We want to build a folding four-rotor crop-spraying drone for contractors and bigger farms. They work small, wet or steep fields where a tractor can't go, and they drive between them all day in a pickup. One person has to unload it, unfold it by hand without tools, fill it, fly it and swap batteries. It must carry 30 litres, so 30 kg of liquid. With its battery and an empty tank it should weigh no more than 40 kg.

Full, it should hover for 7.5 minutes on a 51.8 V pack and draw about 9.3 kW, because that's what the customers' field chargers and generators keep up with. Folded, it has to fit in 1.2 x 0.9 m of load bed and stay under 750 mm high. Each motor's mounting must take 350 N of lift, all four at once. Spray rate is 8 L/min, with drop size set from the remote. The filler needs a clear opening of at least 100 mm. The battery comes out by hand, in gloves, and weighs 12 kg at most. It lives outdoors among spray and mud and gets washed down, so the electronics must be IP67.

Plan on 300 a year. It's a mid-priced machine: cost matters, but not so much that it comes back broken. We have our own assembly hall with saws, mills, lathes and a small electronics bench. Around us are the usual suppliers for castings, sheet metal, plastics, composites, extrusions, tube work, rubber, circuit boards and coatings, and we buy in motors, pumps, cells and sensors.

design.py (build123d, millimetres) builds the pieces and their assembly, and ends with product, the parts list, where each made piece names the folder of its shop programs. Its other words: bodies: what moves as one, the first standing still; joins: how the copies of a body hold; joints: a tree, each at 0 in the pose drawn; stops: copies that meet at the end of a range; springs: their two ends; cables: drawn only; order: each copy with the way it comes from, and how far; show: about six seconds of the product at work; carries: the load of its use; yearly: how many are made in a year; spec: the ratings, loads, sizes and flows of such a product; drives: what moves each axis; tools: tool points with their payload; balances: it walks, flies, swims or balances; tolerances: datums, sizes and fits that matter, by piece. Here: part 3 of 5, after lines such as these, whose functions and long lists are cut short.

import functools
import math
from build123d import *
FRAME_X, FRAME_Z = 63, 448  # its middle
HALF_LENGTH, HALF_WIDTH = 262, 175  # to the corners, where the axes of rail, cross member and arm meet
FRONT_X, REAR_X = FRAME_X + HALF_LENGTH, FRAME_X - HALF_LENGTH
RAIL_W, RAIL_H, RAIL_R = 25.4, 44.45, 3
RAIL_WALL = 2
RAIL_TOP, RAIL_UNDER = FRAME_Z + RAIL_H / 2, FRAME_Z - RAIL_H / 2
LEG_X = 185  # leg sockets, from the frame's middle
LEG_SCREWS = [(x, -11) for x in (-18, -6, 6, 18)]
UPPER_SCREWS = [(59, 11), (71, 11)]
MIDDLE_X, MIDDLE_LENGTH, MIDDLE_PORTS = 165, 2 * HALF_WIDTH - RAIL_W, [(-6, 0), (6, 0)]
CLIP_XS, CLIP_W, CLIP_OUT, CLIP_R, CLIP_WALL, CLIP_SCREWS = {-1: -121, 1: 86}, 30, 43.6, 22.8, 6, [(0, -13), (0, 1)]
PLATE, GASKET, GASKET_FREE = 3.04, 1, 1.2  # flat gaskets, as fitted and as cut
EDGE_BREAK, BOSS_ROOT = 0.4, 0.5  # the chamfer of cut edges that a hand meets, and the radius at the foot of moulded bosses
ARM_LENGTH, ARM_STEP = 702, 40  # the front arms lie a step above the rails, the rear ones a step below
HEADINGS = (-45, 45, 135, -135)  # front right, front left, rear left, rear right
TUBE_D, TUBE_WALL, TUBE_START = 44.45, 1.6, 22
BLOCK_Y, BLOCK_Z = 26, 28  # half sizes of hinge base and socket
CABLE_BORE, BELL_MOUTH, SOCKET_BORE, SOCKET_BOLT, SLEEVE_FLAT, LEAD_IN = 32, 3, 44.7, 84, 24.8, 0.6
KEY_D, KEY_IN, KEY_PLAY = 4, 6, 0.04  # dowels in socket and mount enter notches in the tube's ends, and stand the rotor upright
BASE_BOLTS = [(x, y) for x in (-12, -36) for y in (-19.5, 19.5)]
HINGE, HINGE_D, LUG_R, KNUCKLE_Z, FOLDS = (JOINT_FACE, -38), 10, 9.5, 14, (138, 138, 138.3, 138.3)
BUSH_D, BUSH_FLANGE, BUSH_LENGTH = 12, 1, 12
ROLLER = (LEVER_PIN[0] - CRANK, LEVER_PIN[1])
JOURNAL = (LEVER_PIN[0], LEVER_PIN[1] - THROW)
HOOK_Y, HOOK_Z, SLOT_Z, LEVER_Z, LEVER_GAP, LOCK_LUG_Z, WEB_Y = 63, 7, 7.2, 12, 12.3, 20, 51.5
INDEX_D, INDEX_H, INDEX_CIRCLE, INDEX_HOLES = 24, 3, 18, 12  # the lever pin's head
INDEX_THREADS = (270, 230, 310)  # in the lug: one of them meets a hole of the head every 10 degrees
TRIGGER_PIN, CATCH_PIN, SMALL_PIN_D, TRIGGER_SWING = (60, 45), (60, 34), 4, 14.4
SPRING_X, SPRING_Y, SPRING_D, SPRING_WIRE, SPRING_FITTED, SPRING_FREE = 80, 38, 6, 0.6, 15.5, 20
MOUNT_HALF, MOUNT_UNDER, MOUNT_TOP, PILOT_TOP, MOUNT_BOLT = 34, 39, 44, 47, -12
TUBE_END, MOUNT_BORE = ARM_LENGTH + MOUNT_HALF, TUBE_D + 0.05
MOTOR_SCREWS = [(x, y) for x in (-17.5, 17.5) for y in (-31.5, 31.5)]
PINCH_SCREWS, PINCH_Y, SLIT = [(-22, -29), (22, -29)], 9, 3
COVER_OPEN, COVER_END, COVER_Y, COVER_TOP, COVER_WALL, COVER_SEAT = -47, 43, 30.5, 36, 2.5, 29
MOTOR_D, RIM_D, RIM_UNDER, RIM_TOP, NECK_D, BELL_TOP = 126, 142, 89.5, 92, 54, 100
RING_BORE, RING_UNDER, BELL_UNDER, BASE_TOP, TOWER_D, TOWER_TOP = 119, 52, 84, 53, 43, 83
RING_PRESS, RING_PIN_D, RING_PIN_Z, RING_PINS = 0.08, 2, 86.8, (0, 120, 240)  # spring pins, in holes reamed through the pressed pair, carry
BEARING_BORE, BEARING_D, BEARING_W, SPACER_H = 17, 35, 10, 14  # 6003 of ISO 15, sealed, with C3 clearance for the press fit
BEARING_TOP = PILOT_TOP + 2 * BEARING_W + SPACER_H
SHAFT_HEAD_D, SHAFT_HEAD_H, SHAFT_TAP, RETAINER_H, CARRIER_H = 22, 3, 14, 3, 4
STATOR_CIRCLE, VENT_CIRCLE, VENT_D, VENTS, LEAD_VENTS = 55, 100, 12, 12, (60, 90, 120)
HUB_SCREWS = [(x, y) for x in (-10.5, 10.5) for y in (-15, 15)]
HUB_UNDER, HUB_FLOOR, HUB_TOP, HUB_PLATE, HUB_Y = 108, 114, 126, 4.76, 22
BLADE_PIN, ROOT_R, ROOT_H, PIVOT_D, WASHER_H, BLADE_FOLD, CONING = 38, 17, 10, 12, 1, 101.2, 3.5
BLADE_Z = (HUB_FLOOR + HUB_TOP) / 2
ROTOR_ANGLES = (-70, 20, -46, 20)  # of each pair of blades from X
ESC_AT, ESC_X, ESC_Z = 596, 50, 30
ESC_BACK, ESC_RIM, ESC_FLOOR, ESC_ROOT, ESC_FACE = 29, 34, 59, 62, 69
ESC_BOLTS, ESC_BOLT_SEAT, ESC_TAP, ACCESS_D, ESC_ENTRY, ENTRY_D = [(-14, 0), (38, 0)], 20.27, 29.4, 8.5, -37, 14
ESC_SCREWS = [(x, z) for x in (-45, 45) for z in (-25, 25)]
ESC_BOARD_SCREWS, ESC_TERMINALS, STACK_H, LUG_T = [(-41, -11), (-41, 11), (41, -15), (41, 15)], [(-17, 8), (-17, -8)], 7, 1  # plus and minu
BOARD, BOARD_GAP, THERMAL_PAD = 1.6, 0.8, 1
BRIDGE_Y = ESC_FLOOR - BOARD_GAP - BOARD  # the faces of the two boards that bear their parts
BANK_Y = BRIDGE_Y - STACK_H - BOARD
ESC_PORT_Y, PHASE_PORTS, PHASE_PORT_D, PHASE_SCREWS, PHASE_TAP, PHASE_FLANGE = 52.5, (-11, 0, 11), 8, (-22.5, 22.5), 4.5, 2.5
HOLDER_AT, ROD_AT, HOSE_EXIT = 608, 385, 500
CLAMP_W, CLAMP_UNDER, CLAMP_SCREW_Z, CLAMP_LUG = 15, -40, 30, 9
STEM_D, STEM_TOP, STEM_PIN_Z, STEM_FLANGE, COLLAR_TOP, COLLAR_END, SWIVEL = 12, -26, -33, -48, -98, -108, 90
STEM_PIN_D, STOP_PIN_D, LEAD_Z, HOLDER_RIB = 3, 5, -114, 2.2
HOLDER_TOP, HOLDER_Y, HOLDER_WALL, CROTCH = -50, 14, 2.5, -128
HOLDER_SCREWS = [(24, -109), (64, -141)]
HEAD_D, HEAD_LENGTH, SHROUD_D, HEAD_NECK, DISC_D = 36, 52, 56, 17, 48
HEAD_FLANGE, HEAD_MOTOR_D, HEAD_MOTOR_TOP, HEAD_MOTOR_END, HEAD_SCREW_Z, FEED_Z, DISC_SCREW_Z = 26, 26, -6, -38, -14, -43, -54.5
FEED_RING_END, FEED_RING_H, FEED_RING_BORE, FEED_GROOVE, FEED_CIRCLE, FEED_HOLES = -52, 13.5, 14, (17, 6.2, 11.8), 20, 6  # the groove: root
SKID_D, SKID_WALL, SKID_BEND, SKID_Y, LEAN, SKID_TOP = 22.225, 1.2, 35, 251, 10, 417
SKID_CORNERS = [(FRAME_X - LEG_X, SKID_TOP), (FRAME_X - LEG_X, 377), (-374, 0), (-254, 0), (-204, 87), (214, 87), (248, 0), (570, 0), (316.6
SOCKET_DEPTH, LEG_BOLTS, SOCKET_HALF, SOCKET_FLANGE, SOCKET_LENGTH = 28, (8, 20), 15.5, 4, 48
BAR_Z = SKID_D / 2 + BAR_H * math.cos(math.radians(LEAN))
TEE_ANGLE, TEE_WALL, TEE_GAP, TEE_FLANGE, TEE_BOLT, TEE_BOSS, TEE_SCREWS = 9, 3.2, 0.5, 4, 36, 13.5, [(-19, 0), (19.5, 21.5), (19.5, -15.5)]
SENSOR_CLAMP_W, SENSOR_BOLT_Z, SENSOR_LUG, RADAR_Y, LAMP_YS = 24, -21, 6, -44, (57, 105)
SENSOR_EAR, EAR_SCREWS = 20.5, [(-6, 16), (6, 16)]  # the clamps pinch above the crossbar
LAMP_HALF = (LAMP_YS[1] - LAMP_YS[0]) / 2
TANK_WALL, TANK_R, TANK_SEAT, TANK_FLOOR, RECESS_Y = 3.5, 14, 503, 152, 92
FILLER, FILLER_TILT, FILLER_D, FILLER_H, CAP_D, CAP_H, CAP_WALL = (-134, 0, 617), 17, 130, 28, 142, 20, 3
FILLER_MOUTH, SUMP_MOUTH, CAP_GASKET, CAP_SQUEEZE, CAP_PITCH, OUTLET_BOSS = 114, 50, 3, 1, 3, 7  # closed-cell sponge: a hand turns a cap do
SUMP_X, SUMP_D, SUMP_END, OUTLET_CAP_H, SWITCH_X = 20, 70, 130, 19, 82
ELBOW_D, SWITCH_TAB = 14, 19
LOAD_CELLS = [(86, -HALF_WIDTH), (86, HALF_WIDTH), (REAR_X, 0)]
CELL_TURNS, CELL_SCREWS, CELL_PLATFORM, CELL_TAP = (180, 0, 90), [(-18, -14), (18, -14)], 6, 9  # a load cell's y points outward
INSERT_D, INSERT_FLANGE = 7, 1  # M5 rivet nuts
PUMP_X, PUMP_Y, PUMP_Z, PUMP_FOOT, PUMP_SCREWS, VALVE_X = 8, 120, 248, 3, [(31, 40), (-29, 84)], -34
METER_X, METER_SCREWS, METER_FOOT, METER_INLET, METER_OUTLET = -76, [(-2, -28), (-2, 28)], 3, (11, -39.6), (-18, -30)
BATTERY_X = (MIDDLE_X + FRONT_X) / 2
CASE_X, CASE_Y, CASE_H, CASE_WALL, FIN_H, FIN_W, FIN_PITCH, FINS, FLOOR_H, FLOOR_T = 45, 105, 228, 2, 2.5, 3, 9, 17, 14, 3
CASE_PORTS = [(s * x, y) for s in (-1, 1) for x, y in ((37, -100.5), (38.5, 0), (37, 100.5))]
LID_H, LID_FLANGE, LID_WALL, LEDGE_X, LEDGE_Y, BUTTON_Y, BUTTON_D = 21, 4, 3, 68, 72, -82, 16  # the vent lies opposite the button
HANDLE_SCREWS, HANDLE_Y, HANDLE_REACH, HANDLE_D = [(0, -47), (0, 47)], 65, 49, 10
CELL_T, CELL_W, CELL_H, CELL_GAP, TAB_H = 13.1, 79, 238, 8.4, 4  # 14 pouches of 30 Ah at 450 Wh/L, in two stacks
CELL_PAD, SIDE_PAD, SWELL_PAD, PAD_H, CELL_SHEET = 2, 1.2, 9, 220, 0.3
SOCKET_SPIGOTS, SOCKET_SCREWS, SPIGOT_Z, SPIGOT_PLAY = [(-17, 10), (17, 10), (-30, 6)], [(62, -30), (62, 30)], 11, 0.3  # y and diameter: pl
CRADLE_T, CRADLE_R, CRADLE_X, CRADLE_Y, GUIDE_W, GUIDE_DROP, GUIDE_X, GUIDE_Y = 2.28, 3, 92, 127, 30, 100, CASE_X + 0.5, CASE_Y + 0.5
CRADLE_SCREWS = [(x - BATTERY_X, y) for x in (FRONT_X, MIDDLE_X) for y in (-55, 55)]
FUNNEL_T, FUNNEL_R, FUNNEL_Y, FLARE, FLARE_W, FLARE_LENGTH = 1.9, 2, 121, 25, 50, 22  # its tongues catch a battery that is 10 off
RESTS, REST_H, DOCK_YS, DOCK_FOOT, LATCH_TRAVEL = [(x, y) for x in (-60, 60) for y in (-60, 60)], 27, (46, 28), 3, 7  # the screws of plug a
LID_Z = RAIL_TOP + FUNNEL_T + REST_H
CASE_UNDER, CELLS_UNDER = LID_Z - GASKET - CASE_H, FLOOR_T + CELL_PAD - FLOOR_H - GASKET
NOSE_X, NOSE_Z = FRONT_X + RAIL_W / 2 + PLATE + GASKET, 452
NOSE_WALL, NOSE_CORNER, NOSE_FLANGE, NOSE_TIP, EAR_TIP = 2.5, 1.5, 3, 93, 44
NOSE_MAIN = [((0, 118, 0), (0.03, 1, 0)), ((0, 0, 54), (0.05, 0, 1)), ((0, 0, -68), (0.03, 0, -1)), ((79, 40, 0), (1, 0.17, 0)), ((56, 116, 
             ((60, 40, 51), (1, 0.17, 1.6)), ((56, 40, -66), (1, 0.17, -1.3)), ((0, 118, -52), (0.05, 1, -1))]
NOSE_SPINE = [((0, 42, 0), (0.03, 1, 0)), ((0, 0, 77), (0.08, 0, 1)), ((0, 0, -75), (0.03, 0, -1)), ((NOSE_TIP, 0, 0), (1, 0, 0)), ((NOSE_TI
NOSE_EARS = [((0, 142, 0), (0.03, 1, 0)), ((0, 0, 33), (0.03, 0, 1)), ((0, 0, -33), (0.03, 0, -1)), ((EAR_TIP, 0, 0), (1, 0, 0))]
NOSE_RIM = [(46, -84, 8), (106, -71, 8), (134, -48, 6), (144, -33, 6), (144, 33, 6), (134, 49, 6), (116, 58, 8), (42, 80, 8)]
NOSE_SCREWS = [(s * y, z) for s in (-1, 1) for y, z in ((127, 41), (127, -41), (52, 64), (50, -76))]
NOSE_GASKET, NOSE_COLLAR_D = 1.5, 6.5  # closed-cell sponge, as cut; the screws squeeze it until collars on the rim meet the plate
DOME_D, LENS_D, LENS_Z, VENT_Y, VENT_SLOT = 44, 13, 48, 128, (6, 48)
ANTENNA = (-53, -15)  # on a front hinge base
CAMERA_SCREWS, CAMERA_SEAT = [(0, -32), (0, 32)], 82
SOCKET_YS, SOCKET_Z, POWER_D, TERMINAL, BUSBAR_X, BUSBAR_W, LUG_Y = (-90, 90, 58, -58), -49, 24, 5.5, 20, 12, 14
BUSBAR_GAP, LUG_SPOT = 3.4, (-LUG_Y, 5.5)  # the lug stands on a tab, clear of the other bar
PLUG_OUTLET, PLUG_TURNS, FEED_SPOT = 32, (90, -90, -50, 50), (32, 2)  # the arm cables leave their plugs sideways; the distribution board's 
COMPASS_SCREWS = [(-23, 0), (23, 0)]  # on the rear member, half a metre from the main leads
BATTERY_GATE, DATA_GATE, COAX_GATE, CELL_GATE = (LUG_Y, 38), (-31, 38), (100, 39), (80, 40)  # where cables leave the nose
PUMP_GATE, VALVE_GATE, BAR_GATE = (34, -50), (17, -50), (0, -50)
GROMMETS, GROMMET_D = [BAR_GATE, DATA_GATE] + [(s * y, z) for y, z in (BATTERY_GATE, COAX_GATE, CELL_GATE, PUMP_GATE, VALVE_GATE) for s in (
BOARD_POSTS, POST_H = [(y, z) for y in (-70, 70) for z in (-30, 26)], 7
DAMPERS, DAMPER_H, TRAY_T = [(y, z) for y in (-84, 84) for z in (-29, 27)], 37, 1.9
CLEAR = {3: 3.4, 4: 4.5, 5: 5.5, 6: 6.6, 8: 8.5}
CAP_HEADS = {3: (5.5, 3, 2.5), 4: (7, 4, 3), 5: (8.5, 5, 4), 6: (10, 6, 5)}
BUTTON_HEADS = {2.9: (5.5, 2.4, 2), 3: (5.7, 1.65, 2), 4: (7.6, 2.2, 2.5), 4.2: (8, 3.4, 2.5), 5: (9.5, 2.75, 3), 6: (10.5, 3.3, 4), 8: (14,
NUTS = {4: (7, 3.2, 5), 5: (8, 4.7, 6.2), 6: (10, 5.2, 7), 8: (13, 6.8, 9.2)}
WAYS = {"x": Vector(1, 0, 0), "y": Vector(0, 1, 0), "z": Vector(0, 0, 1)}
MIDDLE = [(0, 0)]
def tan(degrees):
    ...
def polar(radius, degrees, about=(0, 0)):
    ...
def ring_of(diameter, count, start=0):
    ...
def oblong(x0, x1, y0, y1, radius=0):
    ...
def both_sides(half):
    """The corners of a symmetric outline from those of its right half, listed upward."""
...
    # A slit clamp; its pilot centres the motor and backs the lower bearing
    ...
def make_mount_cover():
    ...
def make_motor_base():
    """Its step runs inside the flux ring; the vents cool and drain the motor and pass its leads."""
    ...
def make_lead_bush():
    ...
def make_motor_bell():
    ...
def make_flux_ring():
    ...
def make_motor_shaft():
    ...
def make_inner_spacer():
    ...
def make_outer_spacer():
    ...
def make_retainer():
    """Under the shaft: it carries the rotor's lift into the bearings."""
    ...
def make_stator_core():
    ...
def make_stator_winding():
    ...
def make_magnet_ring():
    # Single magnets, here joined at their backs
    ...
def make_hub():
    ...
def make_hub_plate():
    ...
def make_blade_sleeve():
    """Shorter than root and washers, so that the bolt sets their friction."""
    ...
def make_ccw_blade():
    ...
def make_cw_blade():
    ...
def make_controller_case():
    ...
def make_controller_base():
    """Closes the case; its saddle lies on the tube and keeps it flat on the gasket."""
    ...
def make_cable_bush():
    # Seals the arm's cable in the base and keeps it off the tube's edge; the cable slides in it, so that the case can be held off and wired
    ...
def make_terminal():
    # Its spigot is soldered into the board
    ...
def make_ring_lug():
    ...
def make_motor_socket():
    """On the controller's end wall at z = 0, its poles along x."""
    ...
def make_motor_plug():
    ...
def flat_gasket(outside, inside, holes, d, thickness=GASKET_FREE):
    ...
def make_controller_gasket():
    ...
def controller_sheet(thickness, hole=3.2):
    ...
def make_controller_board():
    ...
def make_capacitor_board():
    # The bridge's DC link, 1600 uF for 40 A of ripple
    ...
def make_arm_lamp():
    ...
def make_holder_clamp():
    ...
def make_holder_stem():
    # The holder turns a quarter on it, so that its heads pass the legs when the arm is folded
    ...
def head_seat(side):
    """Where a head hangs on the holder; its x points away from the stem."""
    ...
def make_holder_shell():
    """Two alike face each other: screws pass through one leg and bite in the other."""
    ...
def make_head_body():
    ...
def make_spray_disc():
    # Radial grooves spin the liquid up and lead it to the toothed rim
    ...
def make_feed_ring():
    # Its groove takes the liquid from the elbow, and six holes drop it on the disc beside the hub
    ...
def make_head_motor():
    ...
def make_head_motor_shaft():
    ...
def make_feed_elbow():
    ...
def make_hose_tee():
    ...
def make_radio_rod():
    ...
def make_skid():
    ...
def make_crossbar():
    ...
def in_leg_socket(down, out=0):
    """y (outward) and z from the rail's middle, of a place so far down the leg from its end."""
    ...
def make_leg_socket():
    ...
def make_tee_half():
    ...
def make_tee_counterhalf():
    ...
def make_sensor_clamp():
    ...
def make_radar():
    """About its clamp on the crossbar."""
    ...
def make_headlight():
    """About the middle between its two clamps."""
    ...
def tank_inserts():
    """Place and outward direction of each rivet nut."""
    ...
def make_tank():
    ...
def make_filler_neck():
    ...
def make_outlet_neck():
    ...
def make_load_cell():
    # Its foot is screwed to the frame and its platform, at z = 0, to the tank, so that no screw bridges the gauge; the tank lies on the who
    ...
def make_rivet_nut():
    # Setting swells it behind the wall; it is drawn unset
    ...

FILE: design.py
def make_cell_pad():
    # Keeps the pouches off the metal floor
    with BuildPart() as part:
        pad(inset(FLOOR_ROOM, 0.5), 0, CELL_PAD)
    return part.part


def make_side_pad():
    # Leads the heat from the pouches' edges into the finned wall
    with BuildPart() as part:
        pad(oblong(-44, 44, -PAD_H / 2, PAD_H / 2, 3), 0, SIDE_PAD)
    return part.part


def make_cell_sheet():
    # Insulates the end of a stack from the screw ports of case and floor
    with BuildPart() as part:
        pad(oblong(2 - CELL_W / 2, CELL_W / 2 - 2, 0, CELL_H, 3), -CELL_SHEET / 2, CELL_SHEET / 2)
    return part.part


def make_swell_pad():
    # Keeps a stack of pouches under light pressure as they swell
    with BuildPart() as part:
        pad(oblong(-30, 30, -PAD_H / 2, PAD_H / 2, 3), 0, SWELL_PAD)
    return part.part


def make_cell_stack():
    # Two stacks of seven pouch cells and the board that joins their tabs, drawn as one block
    with BuildPart() as part:
        with BuildSketch():
            with GridLocations(0, 7 * CELL_T + CELL_GAP, 1, 2):
                Rectangle(CELL_W - 4, 6 * CELL_T)
                with GridLocations(0, CELL_T, 1, 7):
                    RectangleRounded(CELL_W, CELL_T, 3)
        extrude(amount=CELL_H)
        pad(oblong(-26, 26, -92, 92, 6), CELL_H, CELL_H + TAB_H)
    return part.part


def module(length, width, height):
    """A cased unit on z = 0, with its row of sockets on one edge."""
    with BuildPart() as part:
        pad(oblong(-length / 2, length / 2, -width / 2, width / 2, 3), 0, height)
        chamfer(part.faces().sort_by(Axis.Z)[-1].edges(), 1)
        pocket(oblong(-length / 3, length / 3, 3, height - 4), width / 2 - 4, width / 2, "y")
    return part.part


def make_handle_base():
    inside = HANDLE_Y - HANDLE_D / 2 - 0.2
    with BuildPart() as part:
        pad(both_sides([(inside, 0), (inside, HANDLE_D + 1, 2), (42, HANDLE_D + 1, 2), (38, 2)]), -7, 7, "x")
        for s in (-1, 1):
            drill([(0, HANDLE_D / 2)], 6.1, s * inside, s * (inside - 7), "y")
        drill(HANDLE_SCREWS, 4, 0, 9)
    return part.part


def make_handle():
    # It lies flat in flight; raised, it leaves 120 x 47 for a gloved hand
    r = HANDLE_D / 2
    with BuildPart() as part:
        with BuildLine() as path:
            FilletPolyline((0, -HANDLE_Y, r), (-HANDLE_REACH, -HANDLE_Y, r), (-HANDLE_REACH, HANDLE_Y, r), (0, HANDLE_Y, r), radius=14)
        sweep(circles([(-HANDLE_Y, r)], HANDLE_D, level(0, "x")), path=path.wire())
        for s in (-1, 1):
            with Locations((0, s * HANDLE_Y, r)):
                Box(7, HANDLE_D, 7)
            boss([(0, r)], 6, s * HANDLE_Y, s * (HANDLE_Y - r - 7), "y")
    return part.part


def make_battery_button():
    with BuildPart() as part:
        turned([(0, 1.4), (12, 1.4), (12, 2), (19, 2, 1), (19, 0), (BUTTON_D, 0), (BUTTON_D, -12), (0, -12)])
        drill(ring_of(15, 4), 1.6, 1.7, 2)  # the charge lamps
    return part.part


def dock_foot(y):
    pad(oblong(-10, 10, -y - 8, y + 8, 3), 0, DOCK_FOOT)
    drill([(0, -y), (0, y)], CLEAR[5], 0, DOCK_FOOT)


def make_latch_body():
    # Stands on the middle member, x toward the battery
    bolt = REST_H + LID_FLANGE + 0.2
    with BuildPart() as part:
        dock_foot(DOCK_YS[1])
        pad(oblong(-10, 10, -18, 18, 2), 0, bolt + 11)
        pocket(oblong(-1 - LATCH_TRAVEL, 10, -12.1, 12.1), bolt - 0.05, bolt + 8.05)
        pocket(oblong(-LATCH_TRAVEL, 5, -6.1, 6.1), bolt, bolt + 11)
    return part.part


def make_latch_bolt():
    # The sinking battery pushes it back by its ramp, and a thumb by its knob
    bolt = REST_H + LID_FLANGE + 0.2
    with BuildPart() as part:
        pad([(-1, bolt), (17, bolt), (17, bolt + 1), (11.5, bolt + 8), (-1, bolt + 8)], -12, 12, "y")
        pad(oblong(0, 5, -6, 6), bolt, bolt + 12)
        pad(oblong(-1, 6, -14, 14, 2), bolt + 11.2, bolt + 21)
    return part.part


def make_battery_socket():
    # On the lid, sealed in it by the O-rings of its spigots; its nose goes 20 into the frame's plug as the battery sinks, and only one way round
    x = FRONT_X - BATTERY_X
    with BuildPart() as part:
        pad(oblong(x - 5.8, x + 5.8, -30.8, 30.8, 3), LID_FLANGE, -21)
        chamfer(part.faces().sort_by(Axis.Z)[0].edges(), 2)
        pad(oblong(43, x + 9, -38, 38, 3), LID_FLANGE, LID_H - 2)
        for y, d in SOCKET_SPIGOTS:
            boss([(y, SPIGOT_Z)], d, 35, 43, "x")
        drill(SOCKET_SCREWS, 4, LID_FLANGE, LID_FLANGE + 10)
    return part.part


def make_power_socket():
    """Its flange bears on the panel at z = 0; two tapped terminals at its inner end."""
    d, inner = POWER_D, -PLATE - GASKET - BUSBAR_X
    with BuildPart() as part:
        turned([(0, -9), (d - 3.9, -9), (d - 3.9, 1), (d - 2.6, 1), (d - 2.6, 3), (d - 3.9, 3), (d - 3.9, 6), (d, 6), (d, 2), (d + 5, 2), (d + 5, 0), (d, 0), (d, -10), (d - 1.5, -10), (d - 1.5, inner), (0, inner)])
        drill([(-TERMINAL, 0), (TERMINAL, 0)], 4, inner, inner + 8)
    return part.part


def make_power_plug():
    """Its nose goes 15 into the socket and latches by its bead; the cable leaves toward x."""
    d = POWER_D
    with BuildPart() as part:
        turned([(0, -8.8), (d - 5, -8.8), (d - 4, -8), (d - 4, 1.2), (d - 2.9, 2.3), (d - 2.9, 3), (d - 4, 3), (d - 4, 6), (d + 2, 6), (d + 2, PLUG_OUTLET + 8, 3), (0, PLUG_OUTLET + 8)])
        boss([(0, PLUG_OUTLET)], 13, 0, 16, "x")
    return part.part


def make_battery_plug():
    # Stands on the front member; its leads go straight into the nose
    with BuildPart() as part:
        dock_foot(DOCK_YS[0])
        pad(oblong(-10, 10, -38, 38, 2), 0, REST_H - 1)
        pocket(oblong(-6, 6, -31, 31, 3), 4, REST_H)
        chamfer(part.faces().sort_by(Axis.Z)[-1].inner_wires()[0].edges(), 2)
        drill([(0, 5.5)], 3, 0, -10, "x")  # drain
    return part.part


def panel_nut(d, flats, height):
    with BuildPart() as part:
        pad(hexagon(flats), 0, height)
        drill(MIDDLE, d, 0, height)
    return part.part

# ---------------------------------------------------------------- Nose

@functools.cache
def nose_body(wall=0):
    back = ((-20, 0, 0), (-1, 0, 0))
    with BuildPart() as body:
        for faces, radius in ((NOSE_MAIN, 9), (NOSE_SPINE, 7), (NOSE_EARS, 6)):
            add(faceted([*faces, back], radius, wall))
        split(bisect_by=Plane.YZ)
        fillet(creases(body) - body.faces().sort_by(Axis.X)[0].edges(), NOSE_CORNER + wall)
    return body.part


def vent_slot(y, margin=0):
    w, h = VENT_SLOT[0] / 2 + margin, VENT_SLOT[1] / 2 + margin
    return oblong(y - w, y + w, -h, h, 2)


def make_nose_shell():
    with BuildPart() as part:
        add(nose_body())
        pad(both_sides(NOSE_RIM), 0, NOSE_FLANGE, "x")
        fillet(feet(part, NOSE_FLANGE, "x"), NOSE_WALL / 2)
        add(nose_body(NOSE_WALL), mode=Mode.SUBTRACT)
        boss(CAMERA_SCREWS, 6.5, NOSE_TIP - NOSE_WALL, CAMERA_SEAT, "x", draft=1)
        fillet(feet(part, NOSE_TIP - NOSE_WALL, "x"), BOSS_ROOT)
        drill(CAMERA_SCREWS, 2.3, CAMERA_SEAT, NOSE_TIP - NOSE_WALL, "x")
        drill(MIDDLE, DOME_D + 0.3, NOSE_TIP - NOSE_WALL, NOSE_TIP, "x")
        drill([(0, LENS_Z)], LENS_D + 0.3, NOSE_TIP - NOSE_WALL, NOSE_TIP, "x")
        boss(NOSE_SCREWS, NOSE_COLLAR_D, 0, -GASKET, "x", draft=2)
        drill(NOSE_SCREWS, CLEAR[3], -GASKET, NOSE_FLANGE, "x")
        for s in (-1, 1):
            pocket(vent_slot(s * VENT_Y), EAR_TIP - NOSE_WALL, EAR_TIP, "x")
    return part.part


def make_nose_plate():
    # Flat, with x as the craft's Y and y as its Z
    with BuildPart() as part:
        pad(both_sides(NOSE_RIM), 0, PLATE)
        drill([(y, z + FRAME_Z - NOSE_Z) for y, z in cross_holes(1)[0][3]], CLEAR[4], 0, PLATE)
        drill([(y, SOCKET_Z) for y in SOCKET_YS], POWER_D + 0.2, 0, PLATE)
        drill(GROMMETS, GROMMET_D, 0, PLATE)
        drill(NOSE_SCREWS + BOARD_POSTS + DAMPERS, 3, 0, PLATE)
    return part.part


def make_nose_gasket():
    window = both_sides([(39, -72), (39, -65), (101, -65), (115, -51), (115, -30), (138, -30), (138, 30), (115, 30), (115, 51), (39, 51), (39, 74)])
    return flat_gasket(both_sides(NOSE_RIM), window, NOSE_SCREWS, NOSE_COLLAR_D + 0.5, NOSE_GASKET)


def make_busbar():
    # About the line of its terminals
    (x, y), inner = LUG_SPOT, BUSBAR_GAP / 2 - TERMINAL
    *bar, last = oblong(-SOCKET_YS[1] - 8, SOCKET_YS[1] + 8, inner, inner + BUSBAR_W, 2)
    with BuildPart() as part:
        pad([*bar, (x + 10, last[1]), (x + 6, y + 6, 3), (x - 6, y + 6, 3), (x - 10, last[1]), last], 0, PLATE)
        drill([(y, 0) for y in SOCKET_YS], CLEAR[4], 0, PLATE)
        drill([LUG_SPOT], 5, 0, PLATE)
        drill([FEED_SPOT], 4, 0, PLATE)
    return part.part


def make_cable_lug():
    with BuildPart() as part:
        pad(oblong(-5, 5, -5, 9, 2), 0, 2)
        boss([(0, 6.5)], 10, 7, 19, "y")
        drill(MIDDLE, 5.3, 0, 2)
    return part.part


def make_feed_fuse():
    # Bolted on the plus busbar, ahead of the thin lead to the distribution board
    with BuildPart() as part:
        pad(oblong(-8, 4, -4, 4, 2), 0, LUG_T)
        pad(oblong(-26, -6, -5, 5, 1.5), 0, 7)
        drill(MIDDLE, 4.3, 0, LUG_T)
    return part.part


def make_compass():
    with BuildPart() as part:
        add(module(34, 26, 11))
        pad(oblong(-29, 29, -7, 7, 4), 0, 2.5)
        drill(COMPASS_SCREWS, CLEAR[4], 0, 2.5)
    return part.part


def make_distribution_board():
    with BuildPart() as part:
        pad(BOARD_OUTLINE, 0, BOARD)
        drill(BOARD_POSTS, 3.2, 0, BOARD)
    return part.part


def make_avionics_tray():
    with BuildPart() as part:
        pad(oblong(-91, 91, -36, 34, 6), 0, TRAY_T)
        drill(DAMPERS, CLEAR[3], 0, TRAY_T)
    return part.part


def post(d, height, stud=4):
    """M3 stud below, M3 thread above."""
    with BuildPart() as part:
        pad(hexagon(d), 0, height)
        boss(MIDDLE, 3, 0, -stud)
        drill(MIDDLE, 3, height - 5.5, height)
    return part.part


def make_cameras():
    with BuildPart() as part:
        revolve(outline([(64, 0), (NOSE_TIP + 17, 0), (NOSE_TIP + 17, DOME_D / 2, 17), (64, DOME_D / 2)]), Axis.X)
        boss([(0, LENS_Z)], LENS_D, 70, NOSE_TIP + 1, "x")
        pad(oblong(-18, 18, -38, 56, 4), CAMERA_SEAT - 3, CAMERA_SEAT, "x")
        drill(CAMERA_SCREWS, 3.2, CAMERA_SEAT - 3, CAMERA_SEAT, "x")
    return part.part


def make_nose_vent():
    with BuildPart() as part:
        pad(vent_slot(0, -0.1), -NOSE_WALL, -0.5, "x")
        pad(vent_slot(0, 1.5), -NOSE_WALL - 1.5, -NOSE_WALL, "x")
    return part.part


def make_antenna_plate():
    x, y = ANTENNA
    with BuildPart() as part:
        pad([(x - 15, y - 15, 12), (x + 12, y - 15, 12), (-34, -BLOCK_Y, 10), (-4, -BLOCK_Y, 5), (-4, BLOCK_Y, 5), (-34, BLOCK_Y, 10), (x - 15, y + 10, 12)], 0, PLATE)
        drill(BASE_BOLTS[:2], CLEAR[6], 0, PLATE)
        drill([ANTENNA], CLEAR[5], 0, PLATE)
    return part.part


def make_rtk_antenna():
    with BuildPart() as part:
        turned([(5, 0), (30, 0), (29, 32, 1), (23, 34), (22, 69, 2), (0, 69), (0, 11), (5, 11)])
    return part.part


# ---------------------------------------------------------------- Standard parts

@functools.cache
def standard(name):
    """A screw, nut or dowel by its catalogue name."""
    kind, size = name.split()
    d, length = (*map(float, size.lstrip("M").split("x")), 0)[:2]
    with BuildPart() as part:
        if kind == "ISO10511":
            flats, metal, height = NUTS[d]
            pad(hexagon(flats), 0, metal)
            boss(MIDDLE, flats - 0.5, metal, height, draft=15)
            drill(MIDDLE, d, 0, height)
        elif kind == "ISO2338":
            turned([(0, 0), (0.8 * d, 0), (d, d / 10), (d, length - d / 10), (0.8 * d, length), (0, length)])
        elif kind == "ISO4026":
            boss(MIDDLE, d, 0, -length)
            pocket(hexagon(d / 2), 0, -d / 2)
        else:
            head, height, key = (CAP_HEADS if kind == "ISO4762" else BUTTON_HEADS)[d]
            crown = [(head, 0.9 * height), (0.9 * head, height)] if kind == "ISO4762" else [(head, 0.25 * height), (0.85 * head, 0.6 * height), (0.5 * head, height)]
            tip = [(0.2 * d, -length), (d, 0.8 * d - length)] if kind == "TAPPING" else [(0.8 * d, -length), (d, d / 10 - length)]
            turned([(0, -length), *tip, (d, 0), (head, 0), *crown, (0, height)])
            pocket(hexagon(key), 0.4 * height, height)
    return part.part


def spring_pin(d, length):
    """A coiled pin of ISO 8750 as it sits in its hole; free, it is 5 to 12% larger."""
    return sleeve(0.6 * d, d, length, 0.05 * d)


def make_bush():
    with BuildPart() as part:
        turned([(HINGE_D + 0.03, BUSH_FLANGE), (18, BUSH_FLANGE), (18, 0), (BUSH_D, 0), (BUSH_D, BUSH_FLANGE - BUSH_LENGTH), (HINGE_D + 0.03, BUSH_FLANGE - BUSH_LENGTH)])
    return part.part


# ---------------------------------------------------------------- Where the copies stand

def on(spot, way):
    return Location(Plane(spot, z_dir=way))


def row(spots, at, axis="z", side=1):
    """Places on a face square to an axis, their z along it (1) or against it (-1)."""
    return [on(level(at, axis).from_local_coords(spot), WAYS[axis] * side) for spot in spots]


def each(frames, *places):
    return [frame * place for frame in frames for place in places]


def point(frame, *spot):
    return [round(v, 3) for v in (frame * Pos(*spot)).position]


def way(frame, *direction):
    return [round(v, 6) for v in (frame * Pos(*direction)).position - frame.position]


def gates(spot, sides=(-1, 1)):
    return [DECK * Pos(s * spot[0], spot[1], -PLATE) * OVER for s in sides]


def tee_place(skid, side, foot, top):
    """On a leg at the crossbar's height, slid so that the crossbar meets the cross bolt squarely."""
    foot, top = Vector(point(skid, *foot)), Vector(point(skid, *top))
    leg, inward = (top - foot).normalized(), Vector(0, -side, 0)
    slide = TEE_BOLT * (leg.dot(inward) - math.sin(math.radians(TEE_ANGLE)))
    return Location(Plane(foot + leg * ((BAR_Z - foot.Z) / leg.Z + slide), inward - leg * leg.dot(inward), leg))


OVER = Rot(180, 0, 0)
HANDS = (1, -1, 1, -1)  # -1: hinge, lock and controller are fitted upside down, and the rotor turns clockwise
FRAME_CORNERS = [Pos(x, y, FRAME_Z) * Rot(0, 0, heading) for heading, x, y in zip(HEADINGS, (FRONT_X, FRONT_X, REAR_X, REAR_X), (-HALF_WIDTH, HALF_WIDTH, HALF_WIDTH, -HALF_WIDTH))]
CORNERS = FRAME_CORNERS[:2] + each(FRAME_CORNERS[2:], OVER)
ARMS = each(FRAME_CORNERS[:2], Pos(0, 0, ARM_STEP)) + each(FRAME_CORNERS[2:], Pos(0, 0, -ARM_STEP))
HANDED = [arm if hand > 0 else arm * OVER for arm, hand in zip(ARMS, HANDS)]
MOTORS = each(ARMS, Pos(ARM_LENGTH, 0, 0))
ROTORS = [motor * Rot(0, 0, angle - heading) for motor, angle, heading in zip(MOTORS, ROTOR_ANGLES, HEADINGS)]
BLADES = each(ROTORS, *[Rot(0, 0, turn) * Pos(BLADE_PIN, 0, BLADE_Z) for turn in (0, 180)])
CONTROLLERS = each(HANDED, Pos(ESC_AT, 0, 0))
MOTOR_SOCKETS = each(CONTROLLERS, Location(Plane((ESC_X, ESC_PORT_Y, 0), (0, 0, 1), (1, 0, 0))))
HOLDERS = each(ARMS[2:], Pos(HOLDER_AT, 0, 0))
HEADS = each(HOLDERS, head_seat(1), head_seat(-1))
SKIDS = [Pos(0, side * SKID_Y, SKID_D / 2) * Rot(90 + side * LEAN, 0, 0) for side in (-1, 1)]
LEGS = [Pos(FRAME_X + x, side * HALF_WIDTH, FRAME_Z) * Rot(0, 0, 90 - 90 * side) for side in (-1, 1) for x in (LEG_X, -LEG_X)]
TEES = [tee_place(skid, side, SKID_CORNERS[foot], SKID_CORNERS[top]) for foot, top in ((8, 9), (2, 1)) for skid, side in zip(SKIDS, (-1, 1))]
BARS = [Location(Plane((point(tee, TEE_BOLT, 0, TEE_BOLT * tan(TEE_ANGLE))[0], 0, BAR_Z), (0, 1, 0), way(tee, 0, 1, 0))) for tee in TEES[::2]]
SENSORS = [Pos(BARS[0].position) * Pos(0, y, 0) for y in (RADAR_Y, *LAMP_YS)]
CLIPS = [Pos(FRAME_X + CLIP_XS[end], side * (HALF_WIDTH + RAIL_W / 2), FRAME_Z) * Rot(0, 0, 90 - 90 * side) * Rot(0, 90 + 90 * end, 0) for end, side in ((-1, -1), (-1, 1), (1, 1), (1, -1))]
PUMPS = [Pos(PUMP_X, side * PUMP_Y, PUMP_Z) for side in (-1, 1)]
FILLER_RIM, SUMP_RIM = FILLER_AT * Pos(0, 0, FILLER_H), Pos(SUMP_X, 0, SUMP_END) * OVER
FILLER_CAP, OUTLET_CAP = each([FILLER_RIM, SUMP_RIM], Pos(0, 0, CAP_GASKET - CAP_SQUEEZE))
ELBOW, EMPTY_SWITCH = OUTLET_CAP * Pos(0, 0, OUTLET_BOSS + GASKET), Pos(SWITCH_X, 0, TANK_FLOOR) * OVER
METER = Pos(METER_X, 0, TANK_FLOOR - INSERT_FLANGE)
CASE, LID, CRADLE, FUNNEL = (Pos(BATTERY_X, 0, z) for z in (CASE_UNDER, LID_Z, RAIL_UNDER, RAIL_TOP))
DOCK, LATCH = (Pos(x, 0, RAIL_TOP + FUNNEL_T) for x in (FRONT_X, MIDDLE_X))
PADS, STACK_Y = CASE * Pos(0, 0, CASE_H / 2), (7 * CELL_T + CELL_GAP) / 2
NOSE = Pos(NOSE_X, 0, NOSE_Z)
DECK = NOSE * Location(level(-GASKET, "x"))  # the nose plate's front face
SOCKETS = each([DECK], *[Pos(y, SOCKET_Z, -PLATE) * OVER * Rot(0, 0, 90) for y in SOCKET_YS])
BUSBARS = each([DECK * Pos(0, SOCKET_Z, GASKET + BUSBAR_X)], *[Rot(0, 0, turn) * Pos(0, TERMINAL) for turn in (0, 180)])
LUGS = each([DECK], *[Pos(s * LUG_SPOT[0], SOCKET_Z + s * (TERMINAL + LUG_SPOT[1]), GASKET + BUSBAR_X + PLATE) for s in (1, -1)])
FEEDS = [bar * Pos(*FEED_SPOT, PLATE) * Rot(0, 0, turn) for bar, turn in zip(BUSBARS, (-90, 0))]
COMPASS = Location(Plane((REAR_X - RAIL_W / 2, 0, FRAME_Z), (0, -1, 0), (-1, 0, 0)))
TRAY = DECK * Pos(0, 0, DAMPER_H + TRAY_T)
ANTENNAS = [arm * Pos(ANTENNA[0], hand * ANTENNA[1], BLOCK_Z + PLATE) for arm, hand in zip(ARMS[:2], HANDS)]

PLACES = {
    "Middle member": [Pos(MIDDLE_X, 0, FRAME_Z)],
    "Right rail": [Pos(FRAME_X, -HALF_WIDTH, FRAME_Z)],
    "Left rail": [Pos(FRAME_X, HALF_WIDTH, FRAME_Z)],
    "Front member": [Pos(FRONT_X, 0, FRAME_Z)],
    "Rear member": [Pos(REAR_X, 0, FRAME_Z)],
    "Corner block": each(CORNERS, Rot(0, 0, 135)),
    "Middle screw": [Pos(MIDDLE_X, 0, FRAME_Z) * p for s in (-1, 1) for p in row(MIDDLE_PORTS, s * (MIDDLE_LENGTH / 2 + RAIL_WALL), "y", s)],
    "Rail screw": [on((FRAME_X + end * (HALF_LENGTH - a), s * (HALF_WIDTH + RAIL_W / 2), FRAME_Z + z), (0, s, 0)) for s in (-1, 1) for end in (1, -1) for a, z in UPPER_SCREWS],
    "Rear screw": each([Pos(REAR_X, 0, FRAME_Z)], *row(cross_holes(-1)[0][3], -RAIL_W / 2, "x", -1)),
    "Arm clip": CLIPS,
    "Clip screw": each(CLIPS, *row(CLIP_SCREWS, CLIP_WALL, "y")),
    "Skid": SKIDS,
    "Leg socket": LEGS,
    "Leg screw": each(LEGS, *row(LEG_SCREWS, RAIL_W / 2 + SOCKET_FLANGE, "y")),
    "Leg bolt": each(LEGS, *row([in_leg_socket(down) for down in LEG_BOLTS], SOCKET_HALF, "x")),
    "Leg nut": each(LEGS, *row([in_leg_socket(down) for down in LEG_BOLTS], -SOCKET_HALF, "x", -1)),
    "Crossbar": BARS,
    "Tee half": TEES,
    "Tee counterhalf": TEES,
    "Tee screw": each(TEES, *row(TEE_SCREWS, TEE_FLANGE, "y")),
    "Tee bolt": each(TEES, *row([polar(TEE_BOLT, TEE_ANGLE)], TEE_BOSS, "y")),
    "Tee nut": each(TEES, *row([polar(TEE_BOLT, TEE_ANGLE)], -TEE_BOSS, "y", -1)),
    "Sensor clamp": SENSORS,
    "Radar": SENSORS[:1],
    "Headlight": [SENSORS[1] * Pos(0, LAMP_HALF, 0)],
    "Sensor screw": each(SENSORS, *row([(0, SENSOR_BOLT_Z)], -SENSOR_LUG, "x", -1)),
    "Ear screw": each(SENSORS, *row(EAR_SCREWS, SENSOR_LUG, "x")),
    "Hinge base": HANDED,
    "Base bolt": each(CORNERS, *row(BASE_BOLTS, -RAIL_H / 2, side=-1)),
    "Arm socket": HANDED,
    "Hinge bush": each(HANDED, *row([HINGE], KNUCKLE_Z), *row([HINGE], -KNUCKLE_Z, side=-1)),
    "Hinge pin": [arm * Pos(HINGE[0], hand * HINGE[1], BLOCK_Z) for arm, hand in zip(ARMS, HANDS)],
    "Hinge nut": [arm * Pos(HINGE[0], hand * HINGE[1], -BLOCK_Z) * OVER for arm, hand in zip(ARMS, HANDS)],
    "Lock lever": HANDED,
    "Trigger": HANDED,
    "Trigger spring": each(HANDED, *row([(SPRING_X, 0)], SPRING_Y, "y")),
    "Roller": each(HANDED, Pos(*ROLLER, -HOOK_Z)),
    "Roller pin": each(HANDED, Pos(*ROLLER, -LEVER_Z)),
    "Lever pin": each(HANDED, Pos(JOURNAL)),
    "Lever nut": each(HANDED, *row([JOURNAL], -LOCK_LUG_Z, side=-1)),
    "Index screw": each(HANDED, Pos(*polar(INDEX_CIRCLE / 2, INDEX_THREADS[0], JOURNAL), LOCK_LUG_Z + INDEX_H)),
    "Trigger pin": each(HANDED, Pos(*TRIGGER_PIN, -LEVER_Z)),
    "Catch pin": each(HANDED, Pos(*CATCH_PIN, -LOCK_LUG_Z)),
    "Front tube": HANDED[:2],
    "Left rear tube": HANDED[2:3],
    "Right rear tube": HANDED[3:],
    "Socket dowel": each(HANDED, *row([(TUBE_START + KEY_IN, 0)], BLOCK_Y, "y", -1)),
    "Socket bolt": each(ARMS, Pos(SOCKET_BOLT, 0, SLEEVE_FLAT)),
    "Socket bolt nut": each(ARMS, Pos(SOCKET_BOLT, 0, -SLEEVE_FLAT) * OVER),
    "Motor mount": MOTORS,
    "Mount dowel": each(HANDED, *row([(TUBE_END - KEY_IN, 0)], BLOCK_Y, "y", -1)),
    "Mount cover": MOTORS,
    "Pinch screw": each(MOTORS, *row(PINCH_SCREWS, PINCH_Y, "y")),
    "Mount bolt": each(HANDED, *row([(ARM_LENGTH + MOUNT_BOLT, 0)], -COVER_SEAT, "y", -1)),
    "Mount nut": each(HANDED, *row([(ARM_LENGTH + MOUNT_BOLT, 0)], COVER_SEAT, "y")),
    "Motor base": MOTORS,
    "Lead bush": [motor * Pos(*polar(VENT_CIRCLE / 2, hand * angle), MOUNT_TOP + 2) for motor, hand in zip(MOTORS, HANDS) for angle in LEAD_VENTS],
    "Motor screw": each(MOTORS, *row(MOTOR_SCREWS, MOUNT_UNDER, side=-1)),
    "Stator core": MOTORS,
    "Stator winding": MOTORS,
    "Stator screw": each(MOTORS, *row(ring_of(STATOR_CIRCLE, 4), BASE_TOP + CARRIER_H)),
    "Bearing outer ring": each(MOTORS, Pos(0, 0, PILOT_TOP), Pos(0, 0, BEARING_TOP - BEARING_W)),
    "Bearing inner ring": each(MOTORS, Pos(0, 0, PILOT_TOP), Pos(0, 0, BEARING_TOP - BEARING_W)),
    "Outer spacer": each(MOTORS, Pos(0, 0, PILOT_TOP + BEARING_W)),
    "Inner spacer": each(MOTORS, Pos(0, 0, PILOT_TOP + BEARING_W)),
    "Motor shaft": ROTORS,
    "Motor bell": ROTORS,
    "Flux ring": each(ROTORS, Pos(0, 0, RING_UNDER)),
    "Ring pin": each(ROTORS, *[on((*polar(MOTOR_D / 2, angle), RING_PIN_Z), (*polar(-1, angle), 0)) for angle in RING_PINS]),
    "Rotor magnets": ROTORS,
    "Retainer": each(ROTORS, Pos(0, 0, PILOT_TOP - RETAINER_H)),
    "Retainer screw": each(ROTORS, Pos(0, 0, PILOT_TOP - RETAINER_H) * OVER),
    "Hub": ROTORS,
    "Hub plate": each(ROTORS, Pos(0, 0, HUB_TOP)),
    "Hub screw": each(ROTORS, *row(HUB_SCREWS, HUB_TOP + HUB_PLATE)),
    "CCW blade": BLADES[0:2] + BLADES[4:6],
    "CW blade": BLADES[2:4] + BLADES[6:8],
    "Blade sleeve": each(BLADES, Pos(0, 0, HUB_FLOOR - BLADE_Z)),
    "Blade washer": each(BLADES, Pos(0, 0, -ROOT_H / 2 - WASHER_H), Pos(0, 0, ROOT_H / 2)),
    "Blade bolt": each(ROTORS, *row(BLADE_PINS, HUB_TOP + HUB_PLATE)),
    "Blade nut": each(ROTORS, *row(BLADE_PINS, HUB_UNDER, side=-1)),
    "Controller base": CONTROLLERS,
    "Controller case": CONTROLLERS,
    "Controller gasket": each(CONTROLLERS, Location(level(ESC_RIM, "y"))),
    "Controller board": each(CONTROLLERS, Location(level(ESC_FLOOR - BOARD_GAP, "y"))),
    "Thermal pad": each(CONTROLLERS, Location(level(ESC_FLOOR, "y"))),
    "Board spacer": each(CONTROLLERS, *row(ESC_BOARD_SCREWS, ESC_FLOOR, "y", -1)),
    "Controller board screw": each(CONTROLLERS, *row(ESC_BOARD_SCREWS[:2], BRIDGE_Y, "y", -1)),
    "Controller screw": each(CONTROLLERS, *row(ESC_SCREWS, ESC_BACK, "y", -1)),
    "Controller bolt": each(CONTROLLERS, *row(ESC_BOLTS, ESC_BOLT_SEAT, "y", -1)),
    "Cable bush": each(CONTROLLERS, *row([(ESC_ENTRY, 0)], ESC_RIM - GASKET, "y")),
    "Board terminal": each(CONTROLLERS, *row(ESC_TERMINALS, BRIDGE_Y, "y", -1)),
    "Stack post": each(CONTROLLERS, *row(ESC_BOARD_SCREWS[2:], BRIDGE_Y, "y", -1)),
    "Capacitor board": each(CONTROLLERS, Location(level(BANK_Y + BOARD, "y"))),
    "Stack screw": each(CONTROLLERS, *row(ESC_BOARD_SCREWS[2:], BANK_Y, "y", -1)),
    "Ring lug": each(CONTROLLERS, *[Location(level(BANK_Y, "y")) * Pos(spot) for spot in ESC_TERMINALS]),
    "Terminal screw": each(CONTROLLERS, *row(ESC_TERMINALS, BANK_Y - LUG_T, "y", -1)),
    "Motor socket": MOTOR_SOCKETS,
    "Motor socket screw": each(MOTOR_SOCKETS, *[Pos(x, 0, PHASE_FLANGE) for x in PHASE_SCREWS]),
    "Motor plug": MOTOR_SOCKETS,
    "Front arm lamp": CONTROLLERS[:2],
    "Rear arm lamp": CONTROLLERS[2:],
    "Holder clamp": HOLDERS,
    "Holder clamp screw": each(HOLDERS, *row([(0, CLAMP_SCREW_Z)], -CLAMP_LUG, "y", -1)),
    "Holder stem": HOLDERS,
    "Stem pin": each(HOLDERS, *row([(0, STEM_PIN_Z)], -11, "y")),
    "Stop pin": each(HOLDERS, Location(STOP_PIN.offset(-7.8))),
    "Friction ring": each(HOLDERS, Pos(0, 0, STEM_FLANGE - 2.4)),
    "Holder shell": each(HOLDERS, Pos(), Rot(0, 0, 180)),
    "Holder screw": each(each(HOLDERS, Pos(), Rot(0, 0, 180)), *row(HOLDER_SCREWS, HOLDER_WALL, "y")),
    "Hose tee": HOLDERS,
    "Head body": HEADS,
    "Head motor": HEADS,
    "Head motor shaft": HEADS,
    "Head screw": each(HEADS, *row([(0, HEAD_SCREW_Z)], HEAD_D / 2, "y")),
    "Feed ring": each(HEADS, Pos(0, 0, FEED_RING_END)),
    "Spray disc": HEADS,
    "Disc set screw": each(HEADS, *row([(0, DISC_SCREW_Z)], 6.5, "x")),
    "Feed elbow": HEADS,
    "Radio rod": each(ARMS[2:], Pos(ROD_AT, 0, 0)),
    "Edge grommet": ARMS[2:],
    "Tank": [Pos()],
    "Outlet neck": [SUMP_RIM],
    "Filler neck": [FILLER_AT],
    "Tank insert": [on(*insert) for insert in tank_inserts()],
    "Load cell": CELL_TOPS,
    "Tank bolt": row(LOAD_CELLS, RAIL_TOP - RAIL_WALL, side=-1),
    "Platform screw": each(CELL_TOPS, *row(CELL_SCREWS, -CELL_PLATFORM, side=-1)),
    "Filler cap": [FILLER_CAP],
    "Filler gasket": [FILLER_RIM],
    "Filler screen": [FILLER_RIM],
    "Cap vent": [FILLER_CAP * Pos(0, 0, CAP_WALL)],
    "Outlet cap": [OUTLET_CAP],
    "Outlet gasket": [SUMP_RIM],
    "Outlet filter": [SUMP_RIM],
    "Outlet elbow": [ELBOW],
    "Elbow seal": [ELBOW * Pos(0, 0, -GASKET)],
    "Elbow nut": [OUTLET_CAP * OVER],
    "Empty switch": [EMPTY_SWITCH],
    "Switch screw": [EMPTY_SWITCH * Pos(0, SWITCH_TAB, INSERT_FLANGE + METER_FOOT)],
    "Flow meter": [METER],
    "Meter screw": each([METER], *row(METER_SCREWS, -METER_FOOT, side=-1)),
    "Right pump": PUMPS[:1],
    "Left pump": PUMPS[1:],
    "Pump rotor": PUMPS,
    "Pump screw": [Pos(PUMP_X, 0, PUMP_Z) * p for s in (-1, 1) for p in row(PUMP_SCREWS, s * (RECESS_Y + INSERT_FLANGE + PUMP_FOOT), "y", s)],
    "Shut-off valve": each(PUMPS, Pos(VALVE_X, 0, 18)),
    "Cradle": [CRADLE],
    "Cradle screw": each([CRADLE], *row(CRADLE_SCREWS, -CRADLE_T, side=-1)),
    "Frame insert": each([FUNNEL], *row(DOCK_SCREWS, 0)),
    "Battery case": [CASE],
    "Battery floor": [CASE * Pos(0, 0, -GASKET - FLOOR_H)],
    "Battery gasket": each([CASE, LID], Pos(0, 0, -GASKET)),
    "Battery lid": [LID],
    "Battery screw": each([LID], *row(CASE_PORTS, LID_FLANGE)),
    "Floor screw": each([CASE], *row(CASE_PORTS, -GASKET - FLOOR_H, side=-1)),
    "Cell pad": [CASE * Pos(0, 0, CELLS_UNDER - CELL_PAD)],
    "Side pad": each([PADS, PADS * Rot(0, 0, 180)], *[Location(level(CELL_W / 2, "x")) * Pos(s * STACK_Y, 0) for s in (-1, 1)]),
    "Cell sheet": [CASE * Pos(0, 0, CELLS_UNDER) * Location(level(s * STACK_Y + end * (7 * CELL_T + CELL_SHEET) / 2, "y")) for s in (-1, 1) for end in (-1, 1)],
    "Swell pad": [PADS * Location(level(n * (2 * STACK_Y + (SWELL_PAD - CELL_GAP) / 2) + SWELL_PAD / 2, "y")) for n in (-1, 0, 1)],
    "Battery cells": [CASE * Pos(0, 0, CELLS_UNDER)],
    "Battery manager": [CASE * Pos(0, 0, CELLS_UNDER + CELL_H + TAB_H)],
    "Battery handle": [LID * Pos(0, 0, LID_H)],
    "Handle base": [LID * Pos(0, 0, LID_H)],
    "Handle seal": each([LID], *row(HANDLE_SCREWS, LID_H - LID_WALL, side=-1)),
    "Handle screw": each([LID], *row(HANDLE_SCREWS, LID_H - LID_WALL - GASKET, side=-1)),
    "Battery socket": [LID],
    "Battery plug": [DOCK],

    "Battery socket screw": each([LID], *row(SOCKET_SCREWS, 0, side=-1)),
    "Battery button": [LID * Pos(0, BUTTON_Y, LID_H)],
    "Button nut": [LID * Pos(0, BUTTON_Y, LID_H - LID_WALL) * OVER],
    "Battery vent": [LID * Pos(0, -BUTTON_Y, LID_H)],
    "Battery funnel": [FUNNEL],
    "Battery rest": each([FUNNEL], *row(RESTS, FUNNEL_T)),
    "Rest screw": each([FUNNEL], *row(RESTS, 0, side=-1)),
    "Latch body": [LATCH],
    "Latch bolt": [LATCH],
    "Dock screw": each([FUNNEL], *row(DOCK_SCREWS, FUNNEL_T + DOCK_FOOT)),
    "Nose plate": [DECK * Pos(0, 0, -PLATE)],
    "Nose plate seal": each([Pos(FRONT_X, 0, FRAME_Z)], *row(cross_holes(1)[0][3], RAIL_W / 2 + PLATE, "x")),
    "Nose plate screw": each([Pos(FRONT_X, 0, FRAME_Z)], *row(cross_holes(1)[0][3], RAIL_W / 2 + PLATE + GASKET, "x")),
    "Nose gasket": [DECK],
    "Nose shell": [NOSE],
    "Nose screw": each([NOSE], *row(NOSE_SCREWS, NOSE_FLANGE, "x")),
    "Nose vent": each([NOSE], *[Pos(EAR_TIP, s * VENT_Y, 0) for s in (-1, 1)]),
    "Cameras": [NOSE],
    "Camera screw": each([NOSE], *row(CAMERA_SCREWS, CAMERA_SEAT - 3, "x", -1)),
    "Power socket": SOCKETS,
    "Power plug": [socket * Rot(0, 0, turn) for socket, turn in zip(SOCKETS, PLUG_TURNS)],
    "Panel nut": each(SOCKETS, Pos(0, 0, -PLATE) * OVER * Rot(0, 0, 90)),
    "Busbar": BUSBARS,
    "Busbar screw": each(BUSBARS, *row([(y, 0) for y in SOCKET_YS], PLATE)),
    "Cable lug": LUGS,
    "Lug stud": each(LUGS, Pos(0, 0, -PLATE) * OVER),
    "Lug nut": each(LUGS, Pos(0, 0, 2)),
    "Feed fuse": FEEDS[:1],
    "Feed lug": FEEDS[1:],
    "Feed screw": each(FEEDS, Pos(0, 0, LUG_T)),
    "Battery grommet": gates(BATTERY_GATE),
    "Coax grommet": each(gates(COAX_GATE), Rot(0, 0, 90)),
    "Twin grommet": gates(CELL_GATE),
    "Single grommet": gates(DATA_GATE, [1]),
    "Pump grommet": gates(PUMP_GATE),
    "Valve grommet": gates(VALVE_GATE) + gates(BAR_GATE, [1]),
    "Post seal": each([DECK], *row(BOARD_POSTS + DAMPERS, 0)),
    "Board post": each([DECK], *row(BOARD_POSTS, GASKET)),
    "Distribution board": [DECK * Pos(0, 0, POST_H)],
    "Board screw": each([DECK], *row(BOARD_POSTS, POST_H + BOARD)),
    "Tray damper": each([DECK], *row(DAMPERS, GASKET)),
    "Avionics tray": [DECK * Pos(0, 0, DAMPER_H)],
    "Tray screw": each([TRAY], *row(DAMPERS, 0)),
    "Flight controller": [TRAY * Pos(0, -2)],
    "RTK receiver": [TRAY * Pos(-59, -2)],
    "Radio": [TRAY * Pos(59, -2)],
    "Antenna plate": [ARMS[0] * Pos(0, 0, BLOCK_Z), ARMS[1] * Pos(0, 0, BLOCK_Z + PLATE) * OVER],
    "Antenna plate screw": each(ARMS[:2], *row(BASE_BOLTS[:2], BLOCK_Z + PLATE)),
    "RTK antenna": ANTENNAS,
    "Antenna screw": each(ANTENNAS, Pos(0, 0, -PLATE) * OVER),
    "Compass": [COMPASS],
    "Compass screw": each([COMPASS], *row(COMPASS_SCREWS, 2.5)),
}


def copies(name, piece):
    return [place * piece for place in PLACES[name]]


if __name__ == "__main__":
    assembly = Compound(children=[
        *copies("Middle member", make_middle_member()),  # Middle member
        *copies("Right rail", make_right_rail()),  # Right rail
        *copies("Left rail", make_left_rail()),  # Left rail
        *copies("Front member", make_front_member()),  # Front member
        *copies("Rear member", make_rear_member()),  # Rear member
        *copies("Corner block", make_corner_block()),  # Corner block
        *copies("Middle screw", standard("ISO4762 M4x12")),  # Middle screw
        *copies("Rail screw", standard("ISO7380 M4x12")),  # Rail screw
        *copies("Rear screw", standard("ISO7380 M4x12")),  # Rear screw
        *copies("Arm clip", make_arm_clip()),  # Arm clip
        *copies("Clip screw", standard("TAPPING 4.2x13")),  # Clip screw
        *copies("Skid", make_skid()),  # Skid
        *copies("Leg socket", make_leg_socket()),  # Leg socket
        *copies("Leg screw", standard("ISO7380 M4x16")),  # Leg screw
        *copies("Leg bolt", standard("ISO7380 M4x40")),  # Leg bolt
        *copies("Leg nut", standard("ISO10511 M4")),  # Leg nut
        *copies("Crossbar", make_crossbar()),  # Crossbar
        *copies("Tee half", make_tee_half()),  # Tee half
        *copies("Tee counterhalf", make_tee_counterhalf()),  # Tee counterhalf
        *copies("Tee screw", standard("TAPPING 4.2x13")),  # Tee screw
        *copies("Tee bolt", standard("ISO7380 M4x35")),  # Tee bolt
        *copies("Tee nut", standard("ISO10511 M4")),  # Tee nut
        *copies("Sensor clamp", make_sensor_clamp()),  # Sensor clamp
        *copies("Radar", make_radar()),  # Radar
        *copies("Headlight", make_headlight()),  # Headlight
        *copies("Sensor screw", standard("ISO7380 M5x20")),  # Sensor screw
        *copies("Ear screw", standard("ISO7380 M3x12")),  # Ear screw
        *copies("Hinge base", make_hinge_base()),  # Hinge base
        *copies("Base bolt", standard("ISO4762 M6x45")),  # Base bolt
        *copies("Arm socket", make_arm_socket()),  # Arm socket
        *copies("Hinge bush", make_bush()),  # Hinge bush
        *copies("Hinge pin", make_hinge_pin()),  # Hinge pin
        *copies("Hinge nut", standard("ISO10511 M8")),  # Hinge nut
        *copies("Lock lever", make_lock_lever()),  # Lock lever
        *copies("Trigger", make_trigger()),  # Trigger
        *copies("Trigger spring", make_trigger_spring()),  # Trigger spring
        *copies("Roller", make_roller()),  # Roller
        *copies("Roller pin", standard("ISO2338 6x24")),  # Roller pin
        *copies("Lever pin", make_lever_pin()),  # Lever pin
        *copies("Lever nut", standard("ISO10511 M5")),  # Lever nut
        *copies("Index screw", standard("ISO4762 M3x10")),  # Index screw
        *copies("Trigger pin", standard("ISO2338 4x24")),  # Trigger pin
        *copies("Catch pin", standard("ISO2338 4x40")),  # Catch pin
        *copies("Front tube", make_front_tube()),  # Front tube
        *copies("Left rear tube", make_left_rear_tube()),  # Left rear tube
        *copies("Right rear tube", make_right_rear_tube()),  # Right rear tube
        *copies("Socket dowel", standard("ISO2338 4x6")),  # Socket dowel
        *copies("Socket bolt", standard("ISO7380 M5x60")),  # Socket bolt
        *copies("Socket bolt nut", standard("ISO10511 M5")),  # Socket bolt nut
        *copies("Motor mount", make_motor_mount()),  # Motor mount
        *copies("Mount dowel", standard("ISO2338 4x6")),  # Mount dowel
        *copies("Mount cover", make_mount_cover()),  # Mount cover
        *copies("Pinch screw", standard("ISO4762 M4x18")),  # Pinch screw
        *copies("Mount bolt", standard("ISO4762 M4x65")),  # Mount bolt
        *copies("Mount nut", standard("ISO10511 M4")),  # Mount nut
        *copies("Motor base", make_motor_base()),  # Motor base
        *copies("Lead bush", make_lead_bush()),  # Lead bush
        *copies("Motor screw", standard("ISO7380 M5x14")),  # Motor screw
        *copies("Stator core", make_stator_core()),  # Stator core
        *copies("Stator winding", make_stator_winding()),  # Stator winding
        *copies("Stator screw", standard("ISO4762 M4x12")),  # Stator screw
        *copies("Bearing outer ring", sleeve(23.2, BEARING_D, BEARING_W, 0.3)),  # Bearing outer ring
        *copies("Bearing inner ring", sleeve(BEARING_BORE, 22.8, BEARING_W)),  # Bearing inner ring
        *copies("Outer spacer", make_outer_spacer()),  # Outer spacer
        *copies("Inner spacer", make_inner_spacer()),  # Inner spacer
        *copies("Motor shaft", make_motor_shaft()),  # Motor shaft
        *copies("Motor bell", make_motor_bell()),  # Motor bell
        *copies("Flux ring", make_flux_ring()),  # Flux ring
        *copies("Ring pin", spring_pin(RING_PIN_D, 8)),  # Ring pin
        *copies("Rotor magnets", make_magnet_ring()),  # Rotor magnets
        *copies("Retainer", make_retainer()),  # Retainer
        *copies("Retainer screw", standard("ISO7380 M6x14")),  # Retainer screw
        *copies("Hub", make_hub()),  # Hub
        *copies("Hub plate", make_hub_plate()),  # Hub plate
        *copies("Hub screw", standard("ISO7380 M5x40")),  # Hub screw
        *copies("CCW blade", make_ccw_blade()),  # CCW blade
        *copies("CW blade", make_cw_blade()),  # CW blade
        *copies("Blade sleeve", make_blade_sleeve()),  # Blade sleeve
        *copies("Blade washer", sleeve(PIVOT_D, 32, WASHER_H)),  # Blade washer
        *copies("Blade bolt", standard("ISO7380 M8x35")),  # Blade bolt
        *copies("Blade nut", standard("ISO10511 M8")),  # Blade nut
        *copies("Controller base", make_controller_base()),  # Controller base
        *copies("Controller case", make_controller_case()),  # Controller case
        *copies("Controller gasket", make_controller_gasket()),  # Controller gasket
        *copies("Controller board", make_controller_board()),  # Controller board
        *copies("Thermal pad", controller_sheet(THERMAL_PAD, 7.4)),  # Thermal pad
        *copies("Board spacer", sleeve(3.2, 7, BOARD_GAP)),  # Board spacer
        *copies("Controller board screw", standard("ISO7380 M3x8")),  # Controller board screw
        *copies("Controller screw", standard("ISO7380 M3x10")),  # Controller screw
        *copies("Controller bolt", standard("ISO7380 M4x8")),  # Controller bolt
        *copies("Cable bush", make_cable_bush()),  # Cable bush
        *copies("Board terminal", make_terminal()),  # Board terminal
        *copies("Stack post", post(5.5, STACK_H, 8)),  # Stack post
        *copies("Capacitor board", make_capacitor_board()),  # Capacitor board
        *copies("Stack screw", standard("ISO7380 M3x6")),  # Stack screw
        *copies("Ring lug", make_ring_lug()),  # Ring lug
        *copies("Terminal screw", standard("ISO7380 M4x8")),  # Terminal screw
        *copies("Motor socket", make_motor_socket()),  # Motor socket
        *copies("Motor socket screw", standard("ISO7380 M3x6")),  # Motor socket screw
        *copies("Motor plug", make_motor_plug()),  # Motor plug
        *copies("Front arm lamp", make_arm_lamp()),  # Front arm lamp
        *copies("Rear arm lamp", make_arm_lamp()),  # Rear arm lamp
        *copies("Holder clamp", make_holder_clamp()),  # Holder clamp
        *copies("Holder clamp screw", standard("ISO4762 M4x18")),  # Holder clamp screw
        *copies("Holder stem", make_holder_stem()),  # Holder stem
        *copies("Stem pin", spring_pin(STEM_PIN_D, 22)),  # Stem pin
        *copies("Stop pin", standard("ISO2338 5x22")),  # Stop pin
        *copies("Friction ring", sleeve(STEM_D - 0.4, 21, 2.4)),  # Friction ring
        *copies("Holder shell", make_holder_shell()),  # Holder shell
        *copies("Holder screw", standard("TAPPING 2.9x9.5")),  # Holder screw
        *copies("Hose tee", make_hose_tee()),  # Hose tee
        *copies("Head body", make_head_body()),  # Head body
        *copies("Head motor", make_head_motor()),  # Head motor
        *copies("Head motor shaft", make_head_motor_shaft()),  # Head motor shaft
        *copies("Head screw", standard("ISO7380 M3x10")),  # Head screw
        *copies("Feed ring", make_feed_ring()),  # Feed ring
        *copies("Spray disc", make_spray_disc()),  # Spray disc
        *copies("Disc set screw", standard("ISO4026 M3x5")),  # Disc set screw
        *copies("Feed elbow", make_feed_elbow()),  # Feed elbow
        *copies("Radio rod", make_radio_rod()),  # Radio rod
        *copies("Edge grommet", make_edge_grommet()),  # Edge grommet
        *copies("Tank", make_tank()),  # Tank
        *copies("Outlet neck", make_outlet_neck()),  # Outlet neck
        *copies("Filler neck", make_filler_neck()),  # Filler neck
        *copies("Tank insert", make_rivet_nut()),  # Tank insert
        *copies("Load cell", make_load_cell()),  # Load cell
        *copies("Tank bolt", standard("ISO4762 M5x10")),  # Tank bolt
